**Hand-over after the visit: control transformer for machine cabinets**

The customer builds packaging machines and needs 115 V for contactor coils from a 230 V supply. He wants a small open-frame, single-phase transformer with separate windings and screw terminals, 6,000 a year.

**Electrical**
- 100 VA continuous, 50/60 Hz, in air up to 40 °C.
- 115 V within 5% at full load and 126 V at most unloaded, on nominal mains.
- The largest contactor draws 200 VA as it closes. The output must stay above 98 V.
- No more than 15 W of heat into the cabinet.
- Supply and output: 5.5 mm creepage between them, and a 3 kV test.
- Exposed metal bonded to earth, 0.1 ohm at most.
- The cabinet has a T1 A fuse on each side. They must survive switching on. A stuck contactor can overload the unit for hours below their blowing point, and that must end safely with nobody there.

**Fitting**
- Four M5 screws on 58 x 68 mm in an upright panel, driven from the front with a 6 mm shaft.
- Room: 110 mm along the 58, 95 mm along the 68, 120 mm off the panel.
- 2.5 kg at most, since the fitter holds it up with one hand.
- Wires to 2.5 mm², bare or with M3 fork lugs, and an M4 ring lug for earth, all reached from the front.
- Fitters lean on a screwdriver with 150 N. Cabinets travel by lorry, with 5 g bumps.
- Live screws covered from the front, visible, and uncovered without a tool.

**Money and making**
Factory cost should be under 20 euros. We have the usual transformer shop: winding, impregnation, presswork, assembly and test. Our suppliers cover castings, machined and turned parts, mouldings, extrusions, sheet metal, springs, insulation and hardware.

**Design reasoning**

**What the contactors ask for**

At 100 VA the output carries 0.87 A. The supply carries about 0.49 A with losses. The closing surge is harder: 200 VA at 115 V is a 66 ohm load, so winding resistance must stay low. Unloaded voltage is capped at 126 V, so I can't simply add turns to cover the drop.

A T1 A fuse carries 1.5 A for at least an hour. On the output that is 1.7 times the rated current and three times the copper heat. The transformer therefore needs its own protection against slow overload.

**Choosing the core**

A ring core would be lighter, but each one is wound singly with a shuttle, and its switching-on surge is harder on a T1 A fuse. The 20 euro aim favours a coil wound on a spindle and closed in stamped E and I sheets. In the scrapless pattern, the windows of two facing Es become two I bars.

The size follows from three cases:
- **EI 84 with a 40 mm stack** needs about 720 and 390 turns. With the same wire and insulation they build over 15 mm from the tongue, in a 14 mm window.
- **EI 105 with a 35 mm stack** has nearly 2 kg of steel. Copper and fittings take it past 2.5 kg.
- **EI 96 with a 30 mm stack** fits. Its 58 coated 0.5 mm sheets give 32 x 29 = 928 mm² of steel. With 840 turns at 230 V and 50 Hz, flux density is 230 / (4.44 x 50 x 840 x 0.000928) = 1.33 T.

**One coil over the other**

Two chambers side by side would need no barrier film or edge tape. They would also have several times the leakage reactance, which pulls the voltage down as a contactor closes. I wind the secondary over the primary.

- **Primary:** 840 turns of 0.45 mm wire in 12 layers, about 14 ohms cold.
- **Secondary:** 455 turns of 0.63 mm wire in 9 layers, about 5 ohms cold.
- **Unloaded output:** 230 x 455 / 840 = 124.6 V.
- **Full load, hot:** total resistance seen from the output is about (14 x 0.54² + 5) x 1.28 = 11.6 ohms, so 124.6 - 0.87 x 11.6 = 114.5 V.

Margin tape 3 mm wide flanks each winding, with 0.4 mm of polyester film between them. Creepage is 3 + 0.4 + 3 = 6.4 mm. The wrapped coil is 62.8 mm wide between legs 64 mm apart.

The bobbin is glass-filled nylon, moulded with slides. Its nominal 1.4 mm walls thin a little with draft. The flanges have round corners, so a screwdriver can pass to the panel screws.

**Ending a slow overload**

A 145 °C thermal fuse lies on the finished primary, in series with the live lead. A 3 mm pressboard comb round it takes the pressure of the secondary. It works once, and then the whole unit is replaced. I accept that, because a resetting switch would keep reheating a damaged coil. The varnish has to bake at 105 °C, below the 120 °C that the fuse can hold.

**Bolts that must not become a turn**

Four M4 bolts clamp the stack. Each turn of the coil carries 0.27 V. A leg has half the flux, and about a third of that passes outside a bolt, leaving roughly 0.05 V round a loop through bolt, feet and panel. Such a loop is so low in resistance that I estimate tens of amps.

Three bolts therefore run in phenolic paper sleeves, with insulating washers under their heads. The fourth, upper left, earths the core once. A slotted spring pin round it presses on the sheets' bare punched edges and on a bracket.

**Feet, brackets and earth**

The feet are 1.52 mm zinc-plated steel with open 6.2 mm slots. A 5 g bump on 2.1 kg is 103 N, acting about 45 mm off the panel. Along the 58 mm spacing that pulls 80 N on the two screws at one side, 40 N each. If only a 25 mm strip of the foot carried each screw, on an 18 mm lever, the stress would be about 75 MPa.

Terminals beside the core would make the unit at least 96 + 21 = 117 mm wide, over the limit. They go on top, on a steel plate between two brackets.

The brackets and earth strap are 2.28 mm thick, which gives the M4 earth screw 3.3 pitches of thread. With 150 N on an end front terminal, the nearer bracket takes 106 N at a lever of 16.5 mm. Across its 14 mm width that is 144 MPa. The softest mild steel yields at 140 MPa, so a bracket of that could take a slight set. Folding it would need nearly half as much load again. The strap is worse off, with 150 N x 9.6 mm on the 8.5 mm of width beside its upper bolt hole, or about 196 MPa. Brackets and strap are therefore of HC260LA, a steel that yields at no less than 260 MPa. It costs a little more and is harder on the dies.

The terminal plate is not settled. Under a middle terminal it would bend with 150 x 34.5 x 45.5 / 80 = 2,940 Nmm. Alone, its 20 x 1.52 mm section would see about 380 MPa, in mild steel. The nylon block on it takes a share, which has to be worked out before release. If that is too little, the plate needs folded edges or thicker sheet.

The strap runs down both left bolts. With only its bare sole and screws to earth it, the front foot would need bare panel metal. Nobody has promised us that, and on a painted panel a fault could make the foot live. A U-shaped clip of 0.76 mm steel therefore joins the foot to the strap. It passes outside the core, so it closes no turn. In front it lies under the lower left bolt's washer. At the rear it lies between foot and strap, where the sleeve keeps it off the bolt. Its thickness there makes up the difference between foot and bracket, so the strap lies flat. Some 55 mm of steel, 12 mm wide, adds about 0.14 x 55 / (12 x 0.76) = 0.8 milliohms.

**Terminals and cover**

Each pole is a brass link with two threads. Factory leads sit at the rear and the customer's wires at the front, so he never disturbs our joints. Bought M3 screws carry captive clamps. With a 1.8 mm opening, the full 1.9 mm of link thread is still engaged.

The nylon block holds the links between barriers. The path round a barrier's end is about 6.5 mm. The lowest screw tip is 5.8 mm above the earthed plate.

The cover is clear polycarbonate on four hooks. Its long edges overhang the block, so finger and thumb can pull it straight off.

**Making 6,000 a year**

Feet, brackets, strap, clip and plate come from progressive dies. Laser cutting and bending would avoid the tools but cost more for each piece, and there are 12,000 feet a year. Block, cover and bobbin are injection moulded. Links are stamped brass, staked on moulded pegs. Screws, nuts, washers, spring pin, thermal fuse and lugs are bought.

**Order of assembly**

1. Wind margins and primary; fit comb, thermal fuse and primary leads.
2. Wind barrier, margins and secondary; fit its comb and leads, then wrap.
3. Interleave the core through the bobbin, clamp it square and press in the earth pin.
4. Fit sleeves, feet, brackets, clip and strap; tighten the bolts on a flat table.
5. Mask the soles and the three tapped flanges, dip in varnish and bake.
6. Fit plate, earth screw, block with its links already staked, leads and terminal screws. Test, then snap on the cover.

**Check against the brief**

- **Output:** met by calculation, 114.5 V loaded (109.3 to 120.7 V allowed) and 124.6 V unloaded (126 V allowed). In the closing surge, 124.6 x 66 / (66 + 11.6) = 106 V, above the 98 V asked. With 100 VA already held, the load is 44 ohms and leaves 98.6 V before any leakage reactance, so the reactance has to be worked out and that case tested.
- **Heat:** met by calculation, about 9 W in copper and 4 W in steel, against 15 W.
- **Continuous load at 40 °C:** to be tested. I estimate a 50 K rise.
- **Creepage:** met, 6.4 mm in the coil and about 6.5 mm at the terminals, against 5.5 mm.
- **3 kV test:** to be tested.
- **Earth bond:** to be tested, joints included. The clip earths the front foot on a painted panel too, and its own metal takes only 0.8 of the 100 milliohms allowed. The upper right bolt touches only a coated sheet, and may need a bared spot under its front washer.
- **Cabinet fuses at switch-on:** to be tested. The surge may reach 325 V / 14 ohms = 23 A for a few milliseconds.
- **Slow overload:** to be tested, with the thermal fuse in place.
- **Room:** met, 98 x 83 x 108 mm in 110 x 95 x 120 mm.
- **Mass:** met, about 2.1 kg of the 2.5 kg allowed.
- **Panel screws:** met. The slots fit 58 x 68 mm, and the coil stays 4 mm from the screw axes, against a shaft radius of 3 mm. A screw's wider head has to go in from the side, under the coil.
- **Wires and earth lug:** met, all from the front. A solid 2.5 mm² wire is 1.8 mm thick, as the clamps open; fork lugs have bays 8.4 mm wide, and the earth lug an M4 screw.
- **Screwdriver load:** met by calculation in brackets and strap, not shown for the terminal plate, and to be tested. The nearer bracket sees 144 MPa and the earth strap 196 MPa at its upper bolt hole, in a steel that yields at no less than 260 MPa.
- **Lorry bumps:** met by calculation at the feet, about 75 MPa in a steel that yields at 140 MPa or more.
- **Cover:** met for access and sight. It shields only from the front; the bays stay open at the sides, so the cabinet door remains the real guard. Hook life is to be tested.
- **Cost:** not costed. Scrapless sheets, spindle winding, die-stamped steel and one thickness for brackets and strap serve it, but the 20 euros stay open until parts, tools and shop time are priced.

design.py (build123d, millimetres) builds the pieces and their assembly, and ends with product, the parts list, where each made piece names the folder of its shop programs. Its other words: bodies: what moves as one, the first standing still; joins: how the copies of a body hold; joints: a tree, each at 0 in the pose drawn; after: joints that move first; loose: taken away before the rest moves; flexible: thin and springy; couples: gears, screws, belts and cables; order: each copy with the way it comes from, and how far; show: about six seconds of the product at work; stands: false if it is held, hung or bolted down; mounted: what a wall, door or bench holds; set: formed after fitting; comes_out: pulls right out; bends: pressed aside as the other moves; yearly: how many are made in a year; spec: the ratings, loads, sizes and flows of such a product; tools: tool points with their payload; harnesses: wires and cables with their ends, holds and runs, cut to length.

FILE: design.py
"""Open-frame control transformer, 100 VA, 230 V to 115 V, 50/60 Hz, for air to 40 C."""
from math import radians, tan

from build123d import *


DRAFT = 0.5
SLOPE = tan(radians(DRAFT))
SHEET = 1.52  # 16 gauge: feet and plate
BEND_R = 1.5
CORNER_R = 1
M3, M3_CLEAR, M3_PITCH = 3, 3.4, 0.5
M4 = 4

# Core: scrapless EI 96, interleaved in fives and stacked to height: 58 coated sheets, drawn as 12 like packets
CORE_W = 96
TONGUE = CORE_W / 3
LEG = CORE_W / 6  # also the width of yokes and windows
WINDOW_H = CORE_W / 2
CORE_H = WINDOW_H + 2 * LEG
LAMINATION = 0.5
PACKET, LAYERS = 5 * LAMINATION, 12
STACK = PACKET * LAYERS
CORE_HOLE = 5.5
BOLT_X, BOLT_Z = (CORE_W - LEG) / 2, (CORE_H - LEG) / 2  # from the core's middle
CORE_Z = 2 + CORE_H / 2
LOW_BOLT, HIGH_BOLT = CORE_Z - BOLT_Z, CORE_Z + BOLT_Z
SLEEVE_D, SLEEVE_BORE, SLEEVE_L = 5.2, 4.2, STACK + 4.8  # the lower two locate the feet; the left one reaches into the strap

# Bobbin: EI 96, its bore 0.4 to 1 over tongue and stack
BOBBIN_H, BOBBIN_WALL = WINDOW_H - 0.4, 1.4
BORE_W, BORE_D = TONGUE + 0.4, STACK + 0.5
TUBE_W, TUBE_D, TUBE_R = BORE_W + 2 * BOBBIN_WALL, BORE_D + 2 * BOBBIN_WALL, 1.5
FLANGE_W, FLANGE_D, FLANGE_R = 63, 62, 11
LOW_FLANGE_R = 21  # the lower flange ends under the wrap
LEAD_SLOT, LEAD_SLOT_X = 2, 15
LONG_SLOT, SHORT_SLOT = 12, 7
COIL_Z = CORE_Z - (WINDOW_H - BOBBIN_H) / 2

# Coil: 0.274 V a turn and 1.33 T at 50 Hz; 124.6 V without load, 115 V at 0.87 A
HZ = 50
PRIMARY = {"turns": 840, "wire": 0.45, "volts": 230, "amps": 0.49}
SECONDARY = {"turns": 455, "wire": 0.63, "volts": 115, "amps": 0.87}  # at full load
COIL_H = BOBBIN_H - 2 * BOBBIN_WALL
MARGIN = 3  # with the barrier, 6.4 of creepage between the windings
WINDING_H = COIL_H - 2 * MARGIN
WINDING_TOP = COIL_Z + WINDING_H / 2
# builds above the tube, in the windows; grade 2 wire is 0.513 and 0.704 at most over its enamel
OVER_PRIMARY = 6.2  # 12 layers of 70 turns
OVER_BARRIER = OVER_PRIMARY + 0.4
OVER_SECONDARY = OVER_BARRIER + 6.4  # 9 layers of up to 51 turns
OVER_WRAP = OVER_SECONDARY + 0.8
BULGE, ROUNDING = 1.1, 1.4  # the turns stand further out and run rounder outside the core

# Leads and thermal fuse lie on the rear faces of the finished windings, and what follows is wound over them
LEAD_ROOM = 3
PRIMARY_FACE = TUBE_D / 2 + BULGE * OVER_PRIMARY
SECONDARY_FACE = TUBE_D / 2 + BULGE * OVER_SECONDARY + LEAD_ROOM
LEAD_AT = {"H1": (-9.5, PRIMARY_FACE), "H2": (-3.5, PRIMARY_FACE), "X1": (3.5, SECONDARY_FACE), "X2": (9.5, SECONDARY_FACE)}
LEAD_LIFT = 1.3  # of a sleeved lead's axis over the winding
JOINT_Z, TAPE_Z = WINDING_TOP - 23, WINDING_TOP - 3
FUSE_W, FUSE_H, FUSE_T, FUSE_PITCH = 6.5, 6.5, 2.5, 4
FUSE_X = LEAD_AT["H2"][0] + FUSE_PITCH / 2
SPACER_W, FUSE_PLAY = 28, 0.25
WRAP_REAR = 2 * LEAD_ROOM + 0.25  # the wrap rides on the outer spacer's corners

# Feet: open slots for M5 screws on 58 x 68 centres
FOOT_D, FOOT_WEB_H, EAR_H = 26.5, 13.5, 23
FOOT_SLOT, FOOT_SLOT_L, FOOT_SLOT_X = 6.2, 15.5, 29

# Top brackets, and the earth strap behind the left leg
BRACKET_W, BRACKET_T, BRACKET_R = 14, 2.28, 1.75
TIP_ROOM = 1.4  # between flange and core, for the plate screw
BRACKET_RISE = LEG / 2 + TIP_ROOM + BRACKET_T  # the flange's upper face, from the upper bolt
STRAP_REACH = 8.5

# Earth clip, outside the core from foot to foot; at the rear it fills the step between foot and bracket
CLIP_T, CLIP_W, CLIP_ROOM = BRACKET_T - SHEET, 12, 1.5

# Terminal plate and block
PLATE_D, PLATE_Y = 20, 5
PLATE_Z = HIGH_BOLT + BRACKET_RISE
BRACKET_REACH = STACK / 2 - PLATE_Y
BLOCK_L, BLOCK_D, BLOCK_H, BLOCK_WALL = 65, 21, 21, 1.3
BLOCK_Z = PLATE_Z + SHEET
POLES, PITCH, BAY_W = 4, 11, 8.4
POLE_X = [(i - (POLES - 1) / 2) * PITCH for i in range(POLES)]
BAYS_L = (POLES - 1) * PITCH + BAY_W
FLOOR_H, FLOOR_T, BARRIER_H = 9, 2, 18
NOTCH_W, NOTCH_Z = 11.4, 11.5
NOTCH_X = BAYS_L / 2 + BLOCK_WALL
RIB_Y, POST_R, POCKET_R = 3.5, 1.5, 0.5
MIDDLE_POCKET, END_CELL = 2.4, 1.8
BLOCK_SCREW_X = 27
PEG_D, PEG_HOLE, PEG_HEAD_D, PEG_HEAD_H = 2.4, 2.6, 4, 1.3
LINK_W, LINK_L, LINK_T, ROW_Y = 7.8, 19.2, 1.9, 5.4
LINK_R = 3  # links and clamps keep over 6.3 of creepage round a barrier's end
TIP_HOLE = 4
LINK_TOP = BLOCK_Z + FLOOR_H + LINK_T

# Cover
COVER_T, COVER_PLAY = 1.5, 0.2
COVER_D = BLOCK_D + 1  # its long edges stand out for finger and thumb
TAB_W, TAB_X = 10.2, 26
HOOK_W, HOOK_L, HOOK_ROOT, HOOK_TIP = 2.5, 6, 1.1, 1
BARB, BARB_RAMP, CATCH_DROP = 0.4, 0.8, 4.5
CATCH_Y = TAB_W / 2 + 0.1  # a hook gives 0.3

# Standard parts
PAN_HEAD = {M3: (5.6, 2.4), M4: (8, 3.1)}  # ISO 7045: across, high
WASHER = {M3: (3.2, 8, 0.5), M4: (4.3, 9, 0.8)}  # bore, outside, thick
LOCK_WASHER = {M3: (3.1, 6.2, 0.8), M4: (4.1, 7.6, 0.9)}  # DIN 127 B, pressed flat; twice as high when free
TOOTHED_WASHER, TEETH = (4.3, 8, 0.76), 8  # DIN 6797 A, its twisted teeth pressed into both faces
INSULATING_WASHER, THIN_INSULATING_WASHER = (5.3, 10, 3), (4.3, 9, 0.8)
PIN_WALL, PIN_L = 0.5, 32  # slotted spring pin: 5.8 across when free, drawn as it sits
NUT_AF, NUT_H = 7, 3.2
# SEMS terminal screw: the thread is rolled after spring washer and clamp are on the neck, and holds them captive
SEMS_L, NECK_D, NECK_L, SEMS_WASHER = 7, 2.5, 1.7, (2.5, 5.5, 0.7)
CLAMP_W, CLAMP_D, CLAMP_T, CLAMP_HOLE = 7.9, 6.4, 0.8, 2.7
CLAMP_FLAT, CLAMP_LIP, CLAMP_LAND = 5.6, 0.4, 0.15
LUG_D, LUG_HOLE, LUG_T, LUG_L = 5.5, 3.2, 0.8, 10  # JIS C 2805 ring lug R1.25-3
BARREL_D, BARREL_L, BARREL_Z = 3.4, 5, 1.8
SHRINK_L, SHRINK_WALL = 7, 0.4


def make_e_laminations():
    """Drawn about the middle of the core."""
    with BuildPart() as part:
        with BuildSketch():
            with Locations((0, -LEG / 2)):
                Rectangle(CORE_W, WINDOW_H + LEG)
            with GridLocations(TONGUE + LEG, 0, 2, 1):
                Rectangle(LEG, WINDOW_H, mode=Mode.SUBTRACT)
            with Locations((-BOLT_X, -BOLT_Z), (BOLT_X, -BOLT_Z)):
                Circle(CORE_HOLE / 2, mode=Mode.SUBTRACT)
        extrude(amount=PACKET)
    return part.part


def make_i_laminations():
    with BuildPart() as part:
        with BuildSketch():
            Rectangle(CORE_W, LEG)
            with GridLocations(2 * BOLT_X, 0, 2, 1):
                Circle(CORE_HOLE / 2, mode=Mode.SUBTRACT)
        extrude(amount=PACKET)
    return part.part


def bobbin_bore():
    with BuildPart() as part:
        with BuildSketch():
            Rectangle(BORE_W, BORE_D)
        extrude(amount=BOBBIN_H / 2, both=True, taper=-DRAFT)
    return part.part


def make_bobbin():
    bore = bobbin_bore()
    with BuildPart() as part:
        # upper flange, with three slots in front
        with BuildSketch(Plane.XY.offset(COIL_H / 2)) as flange:
            RectangleRounded(FLANGE_W, FLANGE_D, FLANGE_R)
            with Locations((0, WRAP_REAR / 2)):  # both flanges reach over the leads at the rear
                outline = RectangleRounded(FLANGE_W, FLANGE_D + WRAP_REAR, LOW_FLANGE_R)
            for x, length in (-LEAD_SLOT_X, LONG_SLOT), (0, SHORT_SLOT), (LEAD_SLOT_X, LONG_SLOT):
                with Locations((x, -FLANGE_D / 2)):
                    Rectangle(LEAD_SLOT, 2 * length, mode=Mode.SUBTRACT)
            fillet([v for v in flange.vertices().group_by(Axis.Y)[0] if abs(v.X) < LEAD_SLOT_X + LEAD_SLOT], LEAD_SLOT)
            with Locations(*LEAD_AT.values()):  # a slot for each lead
                Rectangle(LEAD_SLOT, FLANGE_D, align=(Align.CENTER, Align.MIN), mode=Mode.SUBTRACT)
        with BuildSketch(Plane.XY.offset(-BOBBIN_H / 2)):
            add(outline)
        extrude(amount=BOBBIN_WALL)
        # the flanges' inner faces and the tube's sides are drafted to front and rear
        with BuildSketch(Plane.YZ):
            root, tip = COIL_H / 2, COIL_H / 2 + FLANGE_D * SLOPE
            Polygon((0, -root), (FLANGE_D, -tip), (FLANGE_D, tip), (0, root), align=None)
            mirror(about=Plane.YZ)
        extrude(amount=FLANGE_W, both=True, mode=Mode.SUBTRACT)
        with BuildSketch() as tube:
            x, y = (TUBE_W - TUBE_D * SLOPE) / 2, TUBE_D / 2
            Polygon((x, -y), (TUBE_W / 2, 0), (x, y), (-x, y), (-TUBE_W / 2, 0), (-x, -y), align=None)
            rows = tube.vertices().group_by(Axis.Y)
            fillet(rows[0] + rows[-1], TUBE_R)
        extrude(amount=BOBBIN_H / 2, both=True)
        add(bore, mode=Mode.SUBTRACT)
    return part.part


def coil_layer(inner, outer, height, rear=0):
    """The ring between two builds above the bobbin's tube; the leads under it push it out by rear."""
    with BuildPart() as part:
        with BuildSketch(), Locations((0, rear / 2)):
            for build, mode in (outer, Mode.ADD), (inner, Mode.SUBTRACT):
                RectangleRounded(TUBE_W + 2 * build, TUBE_D + 2 * BULGE * build + rear, TUBE_R + ROUNDING * build, mode=mode)
        extrude(amount=height / 2, both=True)
    return part.part


def make_primary_margin():
    return coil_layer(0, OVER_PRIMARY, MARGIN)


def make_primary_winding():
    return coil_layer(0, OVER_PRIMARY, WINDING_H)


def spacer_slots():
    """Middle, width and floor of the slot for lead H1, and of that for the thermal fuse with its leads."""
    floor = JOINT_Z - COIL_Z - FUSE_H - FUSE_PLAY
    return [(LEAD_AT["H1"][0], LEAD_ROOM, floor), (FUSE_X, FUSE_W + 2 * FUSE_PLAY, floor)]


def make_lead_spacer():
    """A comb of insulating board on each winding: it keeps the next layer's pressure off thermal fuse, joints and leads."""
    with BuildPart() as part:
        with BuildSketch():
            Rectangle(SPACER_W, COIL_H)
            for x, width, floor in spacer_slots():
                with Locations((x, floor)):
                    Rectangle(width, COIL_H, align=(Align.CENTER, Align.MIN), mode=Mode.SUBTRACT)
        extrude(amount=LEAD_ROOM)
    return part.part


def make_barrier():
    return coil_layer(OVER_PRIMARY, OVER_BARRIER, COIL_H, LEAD_ROOM)


def make_secondary_margin():
    return coil_layer(OVER_BARRIER, OVER_SECONDARY, MARGIN, LEAD_ROOM)


def make_secondary_winding():
    return coil_layer(OVER_BARRIER, OVER_SECONDARY, WINDING_H, LEAD_ROOM)


def make_outer_wrap():
    return coil_layer(OVER_SECONDARY, OVER_WRAP, COIL_H, WRAP_REAR)


def make_bolt_sleeve():
    with BuildPart() as part:
        Cylinder(SLEEVE_D / 2, SLEEVE_L)
        Hole(SLEEVE_BORE / 2)
    return part.part


def make_foot():
    """The face on the core is y = 0, the sole z = 0."""
    with BuildPart() as part:
        with BuildSketch(Plane.YZ) as section:
            Polygon((0, 0), (0, EAR_H), (-SHEET, EAR_H), (-SHEET, SHEET), (-FOOT_D, SHEET), (-FOOT_D, 0), align=None)
            fillet(section.vertices().sort_by_distance((-SHEET, SHEET))[0], BEND_R)
            fillet(section.vertices().sort_by_distance((0, 0))[0], BEND_R + SHEET)
        extrude(amount=CORE_W / 2, both=True)
        fillet(part.edges().filter_by(Axis.Z).group_by(Axis.Y)[0], CORNER_R)
        # web and two round ears
        with BuildSketch(Plane.XZ) as front:
            Rectangle(CORE_W, 2 * FOOT_WEB_H)
            with GridLocations(2 * BOLT_X, 0, 2, 1):
                SlotOverall(2 * EAR_H, LEG, rotation=90)
            fillet([v for v in front.vertices() if abs(v.X) < BOLT_X and abs(v.Y - FOOT_WEB_H) < 0.01], CORNER_R)
            with Locations((-BOLT_X, LOW_BOLT), (BOLT_X, LOW_BOLT)):
                Circle(CORE_HOLE / 2, mode=Mode.SUBTRACT)
        extrude(amount=FOOT_D, mode=Mode.INTERSECT)
        with BuildSketch():
            with Locations((-FOOT_SLOT_X, -FOOT_D), (FOOT_SLOT_X, -FOOT_D)):
                SlotOverall(2 * FOOT_SLOT_L, FOOT_SLOT, rotation=90)
        extrude(amount=SHEET, mode=Mode.SUBTRACT)
    return part.part


def angle_strip(reach, thread, drop=0):
    """An angle about its upper bolt hole, with a second hole drop below; the tapped flange points to -y."""
    half, top, t = BRACKET_W / 2, BRACKET_RISE, BRACKET_T
    tip, low = reach + half, drop + half
    with BuildPart() as part:
        with BuildSketch(Plane.YZ) as section:
            Polygon((-tip, top), (-tip, top - t), (0, top - t), (0, -low), (t, -low), (t, top), align=None)
            fillet(section.vertices().sort_by_distance((0, top - t))[0], BRACKET_R)
            fillet(section.vertices().sort_by_distance((t, top))[0], BRACKET_R + t)
        extrude(amount=half, both=True)
        # the flange's round end and tapped hole
        with BuildSketch():
            SlotOverall(2 * tip, BRACKET_W, rotation=90)
            with Locations((0, -reach)):
                Circle(thread / 2, mode=Mode.SUBTRACT)
        extrude(amount=top + low, both=True, mode=Mode.INTERSECT)
        # the upright's round end and bolt holes
        with BuildSketch(Plane.XZ):
            with Locations((0, (top - drop) / 2)):
                SlotCenterToCenter(top + drop, BRACKET_W, rotation=90)
            with Locations(*[(0, z) for z in {0, -drop}]):
                Circle(CORE_HOLE / 2, mode=Mode.SUBTRACT)
        extrude(amount=tip, both=True, mode=Mode.INTERSECT)
    return part.part


def make_top_bracket():
    return angle_strip(BRACKET_REACH, M3)


def make_earth_strap():
    return angle_strip(STRAP_REACH, M4, 2 * BOLT_Z)


def make_earth_clip():
    """Drawn about the lower left bolt, at the middle of the stack."""
    side, face, tip = -LEG / 2 - CLIP_ROOM, STACK / 2 + SHEET, CLIP_W / 2
    with BuildPart() as part:
        with BuildSketch() as section:
            Polygon((tip, face), (tip, face + CLIP_T), (side - CLIP_T, face + CLIP_T), (side - CLIP_T, -face - CLIP_T),
                    (tip, -face - CLIP_T), (tip, -face), (side, -face), (side, face), align=None)
            fillet(section.vertices().group_by(Axis.X)[1], CORNER_R)
            fillet(section.vertices().group_by(Axis.X)[0], CORNER_R + CLIP_T)
        extrude(amount=CLIP_W / 2, both=True)
        fillet(part.edges().filter_by(Axis.Y).group_by(Axis.X)[-1], CORNER_R)
        # a hole in front; at the rear an open slot, which slides over the sleeve's end
        with BuildSketch(Plane.XZ):
            Circle(CORE_HOLE / 2)
        extrude(amount=STACK, mode=Mode.SUBTRACT)
        with BuildSketch(Plane.XZ):
            Circle(CORE_HOLE / 2)
            Rectangle(CLIP_W, CORE_HOLE, align=(Align.MIN, Align.CENTER))
        extrude(amount=-STACK, mode=Mode.SUBTRACT)
    return part.part


def make_terminal_plate():
    with BuildPart() as part:
        with BuildSketch():
            RectangleRounded(CORE_W, PLATE_D, CORNER_R)
            for x, hole in (BOLT_X, M3_CLEAR), (BLOCK_SCREW_X, M3):
                with GridLocations(2 * x, 0, 2, 1):
                    Circle(hole / 2, mode=Mode.SUBTRACT)
        extrude(amount=SHEET)
    return part.part


def end_pockets():
    """The notch and the five pockets in the block's right end."""
    end = Plane.YZ.offset(BLOCK_L / 2)
    outer, shelf = BLOCK_D / 2 - BLOCK_WALL, NOTCH_Z - BLOCK_WALL
    with BuildPart() as part:
        with BuildSketch(end):
            for y, low, high in (RIB_Y + BLOCK_WALL / 2, BLOCK_WALL, shelf), (NOTCH_W / 2 + BLOCK_WALL, NOTCH_Z, BLOCK_H - BLOCK_WALL):
                with Locations((y, low)):
                    RectangleRounded(outer - y, high - low, POCKET_R, align=Align.MIN)
            mirror(about=Plane.YZ)
            with Locations((0, BLOCK_H)):
                RectangleRounded(NOTCH_W, 2 * (BLOCK_H - NOTCH_Z), POCKET_R)
        extrude(amount=BLOCK_L / 2 - NOTCH_X, dir=(-1, 0, 0), taper=DRAFT)
        with BuildSketch(end):
            with Locations((0, NOTCH_Z / 2)):
                RectangleRounded(2 * RIB_Y - BLOCK_WALL, shelf - BLOCK_WALL, POCKET_R)
        extrude(amount=MIDDLE_POCKET, dir=(-1, 0, 0), taper=DRAFT)
    return part.part


def sole_pockets():
    # a cell under each bay for the screws' tips, one in each end, and the holes for the screws
    with BuildPart() as part:
        with BuildSketch():
            with GridLocations(PITCH, 0, POLES, 1):
                RectangleRounded(BAY_W, BLOCK_D - 2 * BLOCK_WALL, CORNER_R)
            with GridLocations(BAYS_L + 2 * BLOCK_WALL + END_CELL, 0, 2, 1):
                RectangleRounded(END_CELL, 2 * RIB_Y - BLOCK_WALL, POCKET_R)
        extrude(amount=FLOOR_H - FLOOR_T, taper=DRAFT)
        with BuildSketch():
            with GridLocations(PITCH, 2 * ROW_Y, POLES, 2):
                Circle(TIP_HOLE / 2)
        extrude(amount=FLOOR_H)
        with BuildSketch():
            with GridLocations(2 * BLOCK_SCREW_X, 0, 2, 1):
                Circle(M3_CLEAR / 2 + NOTCH_Z * SLOPE)
        extrude(amount=BARRIER_H, taper=DRAFT)
    return part.part


def make_terminal_block(staked=True):
    pockets, cells = end_pockets(), sole_pockets()
    with BuildPart() as part:
        with BuildSketch(Plane.YZ) as section:
            Trapezoid(BLOCK_D, BLOCK_H, 90 - DRAFT, align=(Align.CENTER, Align.MIN))
            fillet(section.vertices().group_by(Axis.Y)[-1], POST_R)
        extrude(amount=BLOCK_L / 2, both=True)
        with PolarLocations(0, 2):
            add(pockets, mode=Mode.SUBTRACT)
        add(cells, mode=Mode.SUBTRACT)
        # four bays, and the cover's seat on the barriers
        with BuildSketch(Plane.XY.offset(FLOOR_H)):
            with GridLocations(PITCH, 0, POLES, 1):
                Rectangle(BAY_W, BLOCK_D)
        extrude(amount=BLOCK_H, taper=-DRAFT, mode=Mode.SUBTRACT)
        with BuildSketch(Plane.XY.offset(BARRIER_H)):
            Rectangle(BAYS_L, BLOCK_D)
            Rectangle(BLOCK_L, NOTCH_W - 2 * COVER_PLAY)
        extrude(amount=BLOCK_H, taper=-DRAFT, mode=Mode.SUBTRACT)
        barrier_ends = part.edges().filter_by(Axis.X).filter_by_position(Axis.Z, BARRIER_H - 0.1, BARRIER_H + 0.1)
        fillet(barrier_ends.filter_by_position(Axis.X, POLE_X[0], POLE_X[-1]), POST_R)
        # a catch for the cover on both sides of each notch: 10 degrees on the way in, 27 on the way out
        with BuildSketch(Plane.YZ.offset(NOTCH_X), Plane.YZ.rotated((0, 0, 180)).offset(NOTCH_X)):
            crest, wall = BARRIER_H - CATCH_DROP, CATCH_Y + 2 * BARB
            Polygon((CATCH_Y, crest), (wall, crest - 2 * BARB_RAMP), (wall, BARRIER_H), align=None)
            mirror(about=Plane.YZ)
        extrude(amount=TAB_X + COVER_PLAY - NOTCH_X)
        # a peg through each link, heat-staked to a head of the same volume
        with BuildSketch(Plane.XY.offset(FLOOR_H)):
            with GridLocations(PITCH, 0, POLES, 1):
                Circle(PEG_D / 2)
        extrude(amount=LINK_T)
        head = PEG_HEAD_D if staked else PEG_D
        with BuildSketch(Plane.XY.offset(FLOOR_H + LINK_T)):
            with GridLocations(PITCH, 0, POLES, 1):
                Circle(head / 2)
        extrude(amount=PEG_HEAD_H * (PEG_HEAD_D / head) ** 2)
    return part.part


def make_terminal_link():
    with BuildPart() as part:
        with BuildSketch():
            RectangleRounded(LINK_W, LINK_L, LINK_R)
            Circle(PEG_HOLE / 2, mode=Mode.SUBTRACT)
            with GridLocations(0, 2 * ROW_Y, 1, 2):
                Circle(M3 / 2, mode=Mode.SUBTRACT)
        extrude(amount=LINK_T)
    return part.part


def make_clamp_washer():
    """Its sides are turned down: they draw a wire in toward the screw, and one bears on the link against tilting."""
    flat, side = CLAMP_FLAT / 2, CLAMP_W / 2
    with BuildPart() as part:
        with BuildSketch(Plane.XZ):
            Polygon((0, 0), (flat, 0), (side - CLAMP_LAND, -CLAMP_LIP), (side, -CLAMP_LIP),
                    (side, CLAMP_T - CLAMP_LIP), (flat + CLAMP_LAND, CLAMP_T), (0, CLAMP_T), align=None)
            mirror(about=Plane.YZ)
        extrude(amount=CLAMP_D, both=True)
        with BuildSketch():
            RectangleRounded(CLAMP_W, CLAMP_D, CORNER_R)
            Circle(CLAMP_HOLE / 2, mode=Mode.SUBTRACT)
        extrude(amount=CLAMP_T, both=True, mode=Mode.INTERSECT)
    return part.part


def make_cover():
    with BuildPart() as part:
        # two hooks under each tab; they spring across the cover, so that its bowing can't lock them
        with BuildSketch(Plane.YZ):
            root, y = TAB_W / 2 - CATCH_DROP * SLOPE, TAB_W / 2
            Polygon((root, 0), (root - HOOK_ROOT, 0), (y - HOOK_TIP, -HOOK_L), (y, -HOOK_L),
                    (y + BARB, -CATCH_DROP - BARB_RAMP), (y, -CATCH_DROP), align=None)
            mirror(about=Plane.YZ)
        extrude(amount=TAB_X, both=True)
        with BuildSketch(), GridLocations(2 * TAB_X - HOOK_W, 0, 2, 1):
            Rectangle(HOOK_W, COVER_D)
        extrude(amount=HOOK_L, dir=(0, 0, -1), taper=DRAFT, mode=Mode.INTERSECT)
        with BuildSketch():
            RectangleRounded(BAYS_L - 2 * COVER_PLAY, COVER_D, COVER_T / 2)
            Rectangle(2 * TAB_X, 2 * root)
        extrude(amount=COVER_T)
        roots = part.edges().filter_by(Axis.X).filter_by_position(Axis.Z, -0.1, 0.1)
        fillet(roots.group_by(lambda edge: abs(edge.center().Y))[0], HOOK_ROOT / 2)
    return part.part


def make_screw(d, length):
    across, high = PAN_HEAD[d]
    with BuildPart() as part:
        Cylinder(across / 2, high, align=(Align.CENTER, Align.CENTER, Align.MIN))
        fillet(part.edges().sort_by(Axis.Z)[-1], 0.55 * high)
        Cylinder(d / 2, length, align=(Align.CENTER, Align.CENTER, Align.MAX))
        chamfer(part.edges().sort_by(Axis.Z)[0], d / 10)
        with BuildSketch(Plane.XZ, Plane.YZ):  # cross recess
            Polygon((-d / 2, high), (-d / 5, high / 3), (d / 5, high / 3), (d / 2, high), align=None)
        extrude(amount=d / 8, both=True, mode=Mode.SUBTRACT)
    return part.part


def make_washer(bore, outside, thick, split=False):
    with BuildPart() as part:
        with BuildSketch():
            Circle(outside / 2)
            Circle(bore / 2, mode=Mode.SUBTRACT)
            if split:
                Rectangle(outside, thick / 2, align=(Align.MIN, Align.CENTER), mode=Mode.SUBTRACT)
        extrude(amount=thick)
    return part.part


def make_toothed_washer(bore, outside, thick):
    ring = make_washer(bore, outside, thick)
    with BuildPart() as part:
        add(ring)
        with PolarLocations(outside / 2, TEETH):
            Box((outside - bore) / 2, outside / TEETH, 2 * thick, mode=Mode.SUBTRACT)
    return part.part


def make_earth_pin():
    with BuildPart() as part:
        Cylinder(CORE_HOLE / 2, PIN_L)
        chamfer(part.edges().filter_by(GeomType.CIRCLE), 0.3)
        Hole(CORE_HOLE / 2 - PIN_WALL)
        with Locations((CORE_HOLE / 2, 0)):
            Box(CORE_HOLE, PIN_WALL, PIN_L, mode=Mode.SUBTRACT)
    return part.part


def make_terminal_screw():
    # one piece with its captive spring washer
    screw, spring_washer = make_screw(M3, SEMS_L), make_washer(*SEMS_WASHER, split=True)
    with BuildPart() as part:
        add(screw)
        with BuildSketch():
            Circle(M3)
            Circle(NECK_D / 2, mode=Mode.SUBTRACT)
        extrude(amount=-NECK_L, mode=Mode.SUBTRACT)
        with Locations((0, 0, -SEMS_WASHER[2])):
            add(spring_washer)
    return part.part


def make_nut():
    with BuildPart() as part:
        Cylinder(0.6 * NUT_AF, NUT_H, align=(Align.CENTER, Align.CENTER, Align.MIN))
        chamfer(part.edges().filter_by(GeomType.CIRCLE), 0.6)
        with BuildSketch():
            RegularPolygon(NUT_AF / 2, 6, major_radius=False)
            Circle(M4 / 2, mode=Mode.SUBTRACT)
        extrude(amount=NUT_H, mode=Mode.INTERSECT)
    return part.part


def make_ring_lug():
    with BuildPart() as part:
        with BuildSketch():
            Circle(LUG_D / 2)
            Rectangle(BARREL_D - LUG_T, LUG_L - BARREL_L + LUG_T, align=(Align.CENTER, Align.MIN))
            Circle(LUG_HOLE / 2, mode=Mode.SUBTRACT)
        extrude(amount=LUG_T)
        with BuildSketch(Plane.XZ.offset(-LUG_L)):
            with Locations((0, BARREL_Z)):
                Circle(BARREL_D / 2)
                Circle(BARREL_D / 2 - LUG_T, mode=Mode.SUBTRACT)
        extrude(amount=BARREL_L)
    return part.part


def make_lug_sleeve():
    """Drawn where it sits on the lug's barrel."""
    with BuildPart() as part:
        with BuildSketch(Plane.XZ.offset(BARREL_L - LUG_L - LUG_T)):
            with Locations((0, BARREL_Z)):
                Circle(BARREL_D / 2 + SHRINK_WALL)
                Circle(BARREL_D / 2, mode=Mode.SUBTRACT)
        extrude(amount=-SHRINK_L)
    return part.part


def make_thermal_fuse():
    """It lies on the face y = 0; its two insulated leads leave at z = 0."""
    with BuildPart() as part:
        Box(FUSE_W, FUSE_T, FUSE_H, align=(Align.CENTER, Align.MIN, Align.MAX))
        fillet(part.edges().filter_by(Axis.Z), FUSE_T / 5)
    return part.part


if __name__ == "__main__":
    e_laminations, i_laminations = make_e_laminations(), make_i_laminations()
    primary_margin, secondary_margin, spacer = make_primary_margin(), make_secondary_margin(), make_lead_spacer()
    foot, bracket, sleeve, lug_sleeve = make_foot(), make_top_bracket(), make_bolt_sleeve(), make_lug_sleeve()
    link, clamp, lug, nut = make_terminal_link(), make_clamp_washer(), make_ring_lug(), make_nut()
    bolt, earth_screw, earth_pin = make_screw(M4, 45), make_screw(M4, 8), make_earth_pin()
    plate_screw, block_screw, terminal_screw = make_screw(M3, 6), make_screw(M3, 16), make_terminal_screw()
    washer3, washer4 = make_washer(*WASHER[M3]), make_washer(*WASHER[M4])
    lock3, lock4 = make_washer(*LOCK_WASHER[M3], split=True), make_washer(*LOCK_WASHER[M4], split=True)
    washer3_t, washer4_t, lock3_t, lock4_t = WASHER[M3][2], WASHER[M4][2], LOCK_WASHER[M3][2], LOCK_WASHER[M4][2]
    toothed, insulating = make_toothed_washer(*TOOTHED_WASHER), make_washer(*INSULATING_WASHER)
    toothed_t, insulating_t, thin_t = TOOTHED_WASHER[2], INSULATING_WASHER[2], THIN_INSULATING_WASHER[2]

    TO_FRONT, TO_REAR = (90, 0, 0), (-90, 0, 0)
    # each layer's rear face, and whether its E opens upward
    layers = [((i + 1) * PACKET - STACK / 2, i % 2 == 1) for i in range(LAYERS)]
    foot_face, bracket_face, strap_face = (STACK / 2 + t for t in (SHEET, BRACKET_T, 2 * BRACKET_T))
    # each row of bolts: its height, the frame's front and rear faces, and the rearmost face on the left
    rows = [(LOW_BOLT, -foot_face, foot_face, strap_face + thin_t), (HIGH_BOLT, -STACK / 2, bracket_face, strap_face)]
    # each bolt's x and z, and the faces that its front and rear washers lie on
    bolts = [(x, z, y, face) for z, y, rear, left in rows for x, face in ((-BOLT_X, left), (BOLT_X, rear + insulating_t))]
    bolts[0] = (-BOLT_X, LOW_BOLT, -foot_face - CLIP_T, strap_face + thin_t)  # its front washer lies on the earth clip
    margins = [Location((0, 0, COIL_Z + side * (COIL_H - MARGIN) / 2)) for side in (-1, 1)]
    earth = Location((-BOLT_X, strap_face + STRAP_REACH, PLATE_Z))
    plate_ends = [Location((x, PLATE_Y, BLOCK_Z)) for x in (-BOLT_X, BOLT_X)]
    seat = BLOCK_Z + NOTCH_Z + (BLOCK_L / 2 - BLOCK_SCREW_X) * SLOPE
    block_ends = [Location((x, PLATE_Y, seat)) for x in (-BLOCK_SCREW_X, BLOCK_SCREW_X)]
    lugs = [Location((x, PLATE_Y + ROW_Y, LINK_TOP)) for x in POLE_X]
    terminals = [Location((x, PLATE_Y + y, LINK_TOP + z)) for y, z in ((-ROW_Y, CLAMP_LIP), (ROW_Y, LUG_T)) for x in POLE_X]

    assembly = Compound(children=[
        Location((0, -STACK / 2, 0)) * foot,  # Foot-1
        Location((0, STACK / 2, 0), (0, 0, 180)) * foot,  # Foot-2
        *[Location((0, y, CORE_Z), (90, 0, 0 if up else 180)) * e_laminations for y, up in layers],  # E laminations
        *[Location((0, y, HIGH_BOLT if up else LOW_BOLT), TO_FRONT) * i_laminations for y, up in layers],  # I laminations
        Location((0, 0, COIL_Z)) * make_bobbin(),  # Bobbin-1
        *[place * primary_margin for place in margins],  # Primary margin
        Location((FUSE_X, PRIMARY_FACE, JOINT_Z)) * make_thermal_fuse(),  # Thermal fuse-1
        Location((0, PRIMARY_FACE + LEAD_ROOM, COIL_Z), TO_FRONT) * spacer,  # Lead spacer-1
        Location((0, SECONDARY_FACE, COIL_Z), (90, 180, 0)) * spacer,  # Lead spacer-2
        Location((0, 0, COIL_Z)) * make_primary_winding(),  # Primary winding-1
        Location((0, 0, COIL_Z)) * make_barrier(),  # Barrier-1
        *[place * secondary_margin for place in margins],  # Secondary margin
        Location((0, 0, COIL_Z)) * make_secondary_winding(),  # Secondary winding-1
        Location((0, 0, COIL_Z)) * make_outer_wrap(),  # Outer wrap-1
        Location((-BOLT_X, BRACKET_T / 2, HIGH_BOLT), TO_FRONT) * earth_pin,  # Earth pin-1
        *[Location((BOLT_X, (y + rear + insulating_t) / 2, z), TO_FRONT) * sleeve for z, y, rear, left in rows],  # Bolt sleeve
        Location((-BOLT_X, (strap_face - foot_face) / 2, LOW_BOLT), TO_FRONT) * sleeve,  # Bolt sleeve-3
        *[Location((x, STACK / 2, HIGH_BOLT)) * bracket for x in (-BOLT_X, BOLT_X)],  # Top bracket
        Location((-BOLT_X, 0, LOW_BOLT)) * make_earth_clip(),  # Earth clip-1
        Location((-BOLT_X, strap_face, HIGH_BOLT), (0, 0, 180)) * make_earth_strap(),  # Earth strap-1
        *[Location((BOLT_X, rear, z), TO_REAR) * insulating for z, y, rear, left in rows],  # Insulating washer
        Location((-BOLT_X, strap_face, LOW_BOLT), TO_REAR) * make_washer(*THIN_INSULATING_WASHER),  # Thin insulating washer-1
        *[Location((x, rear, z), TO_REAR) * washer4 for x, z, y, rear in bolts],  # Washer M4
        *[Location((x, rear + washer4_t, z), TO_REAR) * bolt for x, z, y, rear in bolts],  # Core bolt
        *[Location((x, y, z), TO_FRONT) * washer4 for x, z, y, rear in bolts],  # Washer M4
        *[Location((x, y - washer4_t, z), TO_FRONT) * lock4 for x, z, y, rear in bolts],  # Lock washer M4
        *[Location((x, y - washer4_t - lock4_t, z), TO_FRONT) * nut for x, z, y, rear in bolts],  # Nut
        earth * toothed,  # Toothed washer-1
        earth * Location((0, 0, toothed_t)) * washer4,  # Washer M4-9
        earth * Location((0, 0, toothed_t + washer4_t)) * lock4,  # Lock washer M4-5
        earth * Location((0, 0, toothed_t + washer4_t + lock4_t)) * earth_screw,  # Earth screw-1
        Location((0, PLATE_Y, PLATE_Z)) * make_terminal_plate(),  # Terminal plate-1
        Location((0, PLATE_Y, BLOCK_Z)) * make_terminal_block(),  # Terminal block-1
        *[Location((x, PLATE_Y, BLOCK_Z + FLOOR_H)) * link for x in POLE_X],  # Terminal link
        *[place * lug for place in lugs],  # Ring lug
        *[place * lug_sleeve for place in lugs],  # Lug sleeve
        *[place * clamp for place in terminals],  # Clamp washer
        *[place * Location((0, 0, CLAMP_T + SEMS_WASHER[2])) * terminal_screw for place in terminals],  # Terminal screw
        *[place * washer3 for place in plate_ends + block_ends],  # Washer M3
        *[place * Location((0, 0, washer3_t)) * lock3 for place in plate_ends + block_ends],  # Lock washer M3
        *[place * Location((0, 0, washer3_t + lock3_t)) * plate_screw for place in plate_ends],  # Plate screw
        *[place * Location((0, 0, washer3_t + lock3_t)) * block_screw for place in block_ends],  # Block screw
        Location((0, PLATE_Y, BLOCK_Z + BARRIER_H)) * make_cover(),  # Cover-1
    ])


def copies(piece, last, first=1, step=1):
    return [f"{piece}-{i}" for i in range(first, last + 1, step)]


def put(names, way, travel):
    return {"put": names, "from": way, "travel": travel}


def wound(piece, count=1):
    return {"put": copies(piece, count), "in_place": "wound"}


def lead(net, start, by, amps, colour, length):
    # Sleeved in glass braid from its joint, taped up the winding's face and varnished in;
    # then through a slot of the flange to a ring lug on a rear terminal
    pole = list(LEAD_AT).index(net)
    x, face = LEAD_AT[net]
    winding = "Primary winding-1" if face == PRIMARY_FACE else "Secondary winding-1"
    return {
        "name": f"Lead {net}", "after": start,
        "ends": {"coil": {"on": start, "by": by, "at": [x, face + LEAD_LIFT, JOINT_Z], "out": ABOVE},
                 "lug": {"on": f"Terminal link-{pole + 1}", "by": "ring M3", "drawn": f"Ring lug-{pole + 1}", "after": "@lugs",
                         "at": [POLE_X[pole], PLATE_Y + ROW_Y + LUG_L, LINK_TOP + BARREL_Z], "out": BEHIND, "row": ABOVE}},
        "holds": {"tape": {"by": "tape", "on": winding, "at": [x, face + LEAD_LIFT, TAPE_Z], "along": ABOVE}},
        "runs": [{"via": ["coil", length, "tape"], "cover": "white sleeve"}, ["tape", 55, "lug"]],
        "wires": [[net, "coil.1", "lug.1", f"AWG22 {colour} silicone", amps]],
    }


def fuse_return():
    # the thermal fuse's second lead is soldered to the primary's finish behind a heat-sink clip, sleeved, then laid in
    x, y = FUSE_X + FUSE_PITCH / 2, PRIMARY_FACE + LEAD_LIFT
    return {
        "name": "Fuse return", "after": "Thermal fuse-1",
        "ends": {"fuse": {"on": "Thermal fuse-1", "by": "lead", "at": [x, y, JOINT_Z], "out": ABOVE},
                 "coil": {"on": "Primary winding-1", "by": "solder", "at": [x, y, TAPE_Z], "out": BELOW}},
        "runs": [{"via": ["fuse", 19, "coil"], "cover": "white sleeve"}],
        "wires": [["H2 fused", "fuse.1", "coil.1", "AWG22 white silicone", PRIMARY["amps"]]],
    }


ABOVE, BELOW, BEFORE, BEHIND = [0, 0, 1], [0, 0, -1], [0, -1, 0], [0, 1, 0]
TERMINALS = [f"screw {net}" for net in LEAD_AT]
CLAMPS = [f"clamp {net}" for net in LEAD_AT]
SEMS = {"bought": "SEMS terminal screw M3 x 7 with captive spring washer and wire clamp",
        "material": "cold-heading steel C10C", "finish": "nickel"}

product = {
    "name": "Open-frame control transformer, 100 VA",
    "yearly": 6000,
    "pieces": {
        "E laminations": {"folder": "e_laminations", "material": "electrical steel M400-50A", "finish": "steel"},
        "I laminations": {"folder": "i_laminations", "material": "electrical steel M400-50A", "finish": "steel"},
        "Bobbin": {"folder": "bobbin", "material": "PA6-GF30 V0", "finish": "#e6e2c0 plastic"},
        "Primary margin": {"folder": "primary_margin", "material": "insulation winding", "finish": "#6e3418 plastic"},
        "Secondary margin": {"folder": "secondary_margin", "material": "insulation winding", "finish": "#6e3418 plastic"},
        "Primary winding": {"folder": "primary_winding", "material": "copper winding", "finish": "copper"},
        "Lead spacer": {"folder": "lead_spacer", "material": "pressboard", "finish": "#c9a66b plastic"},
        "Barrier": {"folder": "barrier", "material": "insulation winding", "finish": "#c9a66b plastic"},
        "Secondary winding": {"folder": "secondary_winding", "material": "copper winding", "finish": "copper"},
        "Outer wrap": {"folder": "outer_wrap", "material": "insulation winding", "finish": "#8a562a plastic"},
        "Bolt sleeve": {"folder": "bolt_sleeve", "material": "phenolic laminate", "finish": "#8a562a plastic"},
        "Foot": {"folder": "foot", "material": "steel DC01", "finish": "zinc steel"},
        "Top bracket": {"folder": "top_bracket", "material": "steel HC260LA", "finish": "zinc steel"},
        "Earth strap": {"folder": "earth_strap", "material": "steel HC260LA", "finish": "zinc steel"},
        "Earth clip": {"folder": "earth_clip", "material": "steel DC01", "finish": "zinc steel"},
        "Terminal plate": {"folder": "terminal_plate", "material": "steel DC01", "finish": "zinc steel"},
        "Terminal block": {"folder": "terminal_block", "material": "PA6 V0", "finish": "black plastic", "set": True},
        "Terminal link": {"folder": "terminal_link", "material": "brass C260", "finish": "nickel"},
        "Cover": {"folder": "cover", "material": "PC V0", "finish": "clear", "flexible": True},
        # it ends a slow overload; the cabinet's T1 A fuses clear a short circuit
        "Thermal fuse": {"bought": "radial thermal fuse 145 C (holds 120 C), 250 V 2 A, 6.5 x 6.5 x 2.5, with insulated leads",
                         "finish": "white plastic", "grams": 0.3},
        "Core bolt": {"bought": "ISO7045 M4x45"},
        "Nut": {"bought": "ISO4032 M4"},
        "Washer M4": {"bought": "ISO7089 M4"},
        # with the sleeves, these keep three bolts from closing a turn through the feet and the panel, or with the earthed fourth
        "Insulating washer": {"bought": "phenolic paper washer 5.3 x 10 x 3", "material": "phenolic laminate", "finish": "#8a562a plastic", "grams": 0.2},
        "Thin insulating washer": {"bought": "phenolic paper washer 4.3 x 9 x 0.8", "material": "phenolic laminate",
                                   "finish": "#8a562a plastic", "grams": 0.05},
        "Lock washer M4": {"bought": "split lock washer DIN 127 B M4", "material": "spring steel", "finish": "zinc steel", "grams": 0.2},
        # The cabinet's earth lug lies on the strap's toothed washer. The strap is bolted bare to a bracket and, over the clip,
        # to the rear foot; the clip earths the front foot. The pin earths the core once: it presses on the
        # bare punched edge of one sheet in each layer, and the other sheet butts on that one
        "Earth screw": {"bought": "ISO7045 M4x8"},
        "Toothed washer": {"bought": "toothed lock washer DIN 6797 A M4", "material": "spring steel", "finish": "zinc steel", "grams": 0.1},
        "Earth pin": {"bought": "slotted spring pin, light duty, 5.5 x 32, wall 0.5", "material": "spring steel", "finish": "zinc steel", "grams": 1.9},
        "Plate screw": {"bought": "ISO7045 M3x6"},
        "Block screw": {"bought": "ISO7045 M3x16"},
        "Terminal screw": {**SEMS, "grams": 0.7,
                           "threads": [{"male": True, "d": M3, "pitch": M3_PITCH, "from": [0, 0, -NECK_L], "to": [0, 0, -SEMS_L]}]},
        "Clamp washer": {**SEMS, "grams": 0.3},
        "Ring lug": {"bought": "crimp ring terminal R1.25-3, 19 A", "material": "copper", "finish": "tin", "grams": 0.5},
        "Lug sleeve": {"bought": "heat-shrink insulating sleeve 4.8/2.4 x 7, 600 V", "material": "LDPE", "finish": "white plastic", "grams": 0.05},
        "Washer M3": {"bought": "plain washer JIS B 1256 3.2 x 8 x 0.5", "material": "steel DC01", "finish": "zinc steel", "grams": 0.2},
        "Lock washer M3": {"bought": "split lock washer DIN 127 B M3", "material": "spring steel", "finish": "zinc steel", "grams": 0.1},
    },
    "joins": [
        *[[copy, "Bobbin-1", "glue"] for copy in ["Primary winding-1", *copies("Primary margin", 2)]],
        *[[copy, "Primary winding-1", "glue"] for copy in ("Lead spacer-1", "Thermal fuse-1", "Barrier-1")],
        *[[copy, "Barrier-1", "glue"] for copy in ["Secondary winding-1", *copies("Secondary margin", 2)]],
        *[[copy, "Secondary winding-1", "glue"] for copy in ("Lead spacer-2", "Outer wrap-1")],
        ["Bobbin-1", "E laminations-2", "glue"],
        *[["Earth pin-1", copy, "press"] for copy in copies("E laminations", LAYERS, 1, 2) + copies("I laminations", LAYERS, 2, 2)],
        *[["Terminal block-1", copy, "stake"] for copy in copies("Terminal link", POLES)],
        *[[f"Lug sleeve-{i}", f"Ring lug-{i}", "press"] for i in range(1, POLES + 1)],  # shrunk on by heat
        ["Cover-1", "Terminal block-1", "snap"],
    ],
    # The fitter pulls the cover off by its long edges and backs the front screws out; each lifts its clamp for the wire.
    "bodies": {"frame": ["Foot-1"], "cover": ["Cover-1"],
               **{name: [f"Terminal screw-{i}"] for i, name in enumerate(TERMINALS, 1)},
               **{name: [f"Clamp washer-{i}"] for i, name in enumerate(CLAMPS, 1)}},
    "joints": [
        {"name": "cover", "type": "slide", "on": "frame", "moves": "cover", "at": [0, PLATE_Y, BLOCK_Z + BARRIER_H], "axis": ABOVE,
         "range": [0, 30], "loose": True},  # it unsnaps and comes right off
        *[{"name": name, "type": "screw", "on": "frame", "moves": name, "at": [x, PLATE_Y - ROW_Y, LINK_TOP], "axis": ABOVE,
           "pitch": M3_PITCH, "range": [0, 360 * SEMS_L / M3_PITCH], "after": {"cover": 30}, "comes_out": True}
          for name, x in zip(TERMINALS, POLE_X)],
        # the bay's walls keep a clamp from turning with its screw
        *[{"name": name, "type": "slide", "on": "frame", "moves": name, "at": [x, PLATE_Y - ROW_Y, LINK_TOP], "axis": ABOVE,
           "range": [0, SEMS_L], "after": {"cover": 30}, "comes_out": True} for name, x in zip(CLAMPS, POLE_X)],
    ],
    "couples": [{"follows": clamp, "drive": screw, "ratio": M3_PITCH / 360, "between": [f"Clamp washer-{i}", f"Terminal screw-{i}"]}
                for i, (clamp, screw) in enumerate(zip(CLAMPS, TERMINALS), 1)],
    "bends": [["Cover-1", "Terminal block-1"]],  # the catches press its hooks inward
    "show": [{"move": {"cover": 30}, "seconds": 1}, {"move": dict.fromkeys(TERMINALS, 1440), "seconds": 2},
             {"move": dict.fromkeys(TERMINALS, 0), "seconds": 2}, {"move": {"cover": 0}, "seconds": 1}],
    "harnesses": [
        # each winding's start comes up its end face in a sleeve to the joint
        lead("H1", "Primary winding-1", "solder", PRIMARY["amps"], "white", 19),  # neutral
        lead("H2", "Thermal fuse-1", "lead", PRIMARY["amps"], "white", 20),  # live: the fuse's own lead, with no joint ahead of it
        fuse_return(),
        lead("X1", "Secondary winding-1", "solder", SECONDARY["amps"], "red", 19),
        lead("X2", "Secondary winding-1", "solder", SECONDARY["amps"], "grey", 19),
    ],
    "order": [
        {"put": ["Bobbin-1"]},
        wound("Primary margin", 2),
        wound("Primary winding"),
        put(["Lead spacer-1"], BEHIND, 20),
        put(["Thermal fuse-1"], BEHIND, 20),
        wound("Barrier"),
        wound("Secondary margin", 2),
        wound("Secondary winding"),
        put(["Lead spacer-2"], BEHIND, 20),
        wound("Outer wrap"),
        put(copies("E laminations", LAYERS, 1, 2), ABOVE, 70),
        put(copies("E laminations", LAYERS, 2, 2), BELOW, 70),
        put(copies("I laminations", LAYERS, 1, 2), BELOW, 20),
        put(copies("I laminations", LAYERS, 2, 2), ABOVE, 20),
        put([*copies("Bolt sleeve", 3), "Earth pin-1"], BEHIND, 50),  # with the stack squared and clamped in a jig
        put(["Foot-2", *copies("Top bracket", 2)], BEHIND, 40),
        put(["Foot-1"], BEFORE, 30),
        put(["Earth clip-1"], [-1, 0, 0], 30),  # from the left, over both feet
        put(copies("Insulating washer", 2), BEHIND, 30),
        put(["Earth strap-1"], BEHIND, 30),
        put(["Thin insulating washer-1"], BEHIND, 30),
        put(copies("Washer M4", 4), BEHIND, 30),
        put(copies("Core bolt", 4), BEHIND, 70),
        put(copies("Washer M4", 8, 5), BEFORE, 30),
        put(copies("Lock washer M4", 4), BEFORE, 30),
        put(copies("Nut", 4), BEFORE, 30),
        # here the unit is dipped and baked, with the soles and the three tapped flanges masked
        put(["Terminal plate-1", "Toothed washer-1"], ABOVE, 10),
        put([*copies("Washer M3", 2), "Washer M4-9"], ABOVE, 30),
        put([*copies("Lock washer M3", 2), "Lock washer M4-5"], ABOVE, 30),
        put([*copies("Plate screw", 2), "Earth screw-1"], ABOVE, 30),
        {"group": "block", "steps": [{"put": copies("Terminal link", POLES)}, put(["Terminal block-1"], BELOW, 20)]},
        put(["@block"], ABOVE, 20),
        put(copies("Washer M3", 4, 3), ABOVE, 20),
        put(copies("Lock washer M3", 4, 3), ABOVE, 20),
        put(copies("Block screw", 2), ABOVE, 30),
        # each sleeve is threaded on its lead before the lug is crimped
        {"group": "lugs", "steps": [{"put": copies("Ring lug", POLES)}, put(copies("Lug sleeve", POLES), BEHIND, 10)]},
        put(["@lugs"], ABOVE, 20),
        *[put([f"Terminal screw-{i}", f"Clamp washer-{i}"], ABOVE, 20) for i in range(1, 2 * POLES + 1)],
        put(["Cover-1"], ABOVE, 10),
    ],
    "stands": False,  # screwed to the cabinet's panel
    "mounted": copies("Foot", 2),
    "spec": {
        "volts": PRIMARY["volts"], "amps": PRIMARY["amps"], "hz": HZ, "watts": 100, "watts_lost": 13,
        "ka": 0.015, "bil_kv": 4, "cooling": "AN", "ip": 0, "grams": 2100, "size": [98, 83, 108],
        "loads": [{"on": copy, "newtons": 150, "way": BELOW} for copy in ("Terminal link-1", "Earth screw-1")],  # a screwdriver, leant on
        "mates": [["E laminations-1", "EI core 96"], ["Bobbin-1", "EI bobbin 96"],
                  *[[copy, "panel foot, two open slots at 58"] for copy in copies("Foot", 2)]],
        "swap": {"pull": ABOVE, "grip": "E laminations-1", "release": "four M5 screws in the feet", "live": False, "tools": True},
    },
}
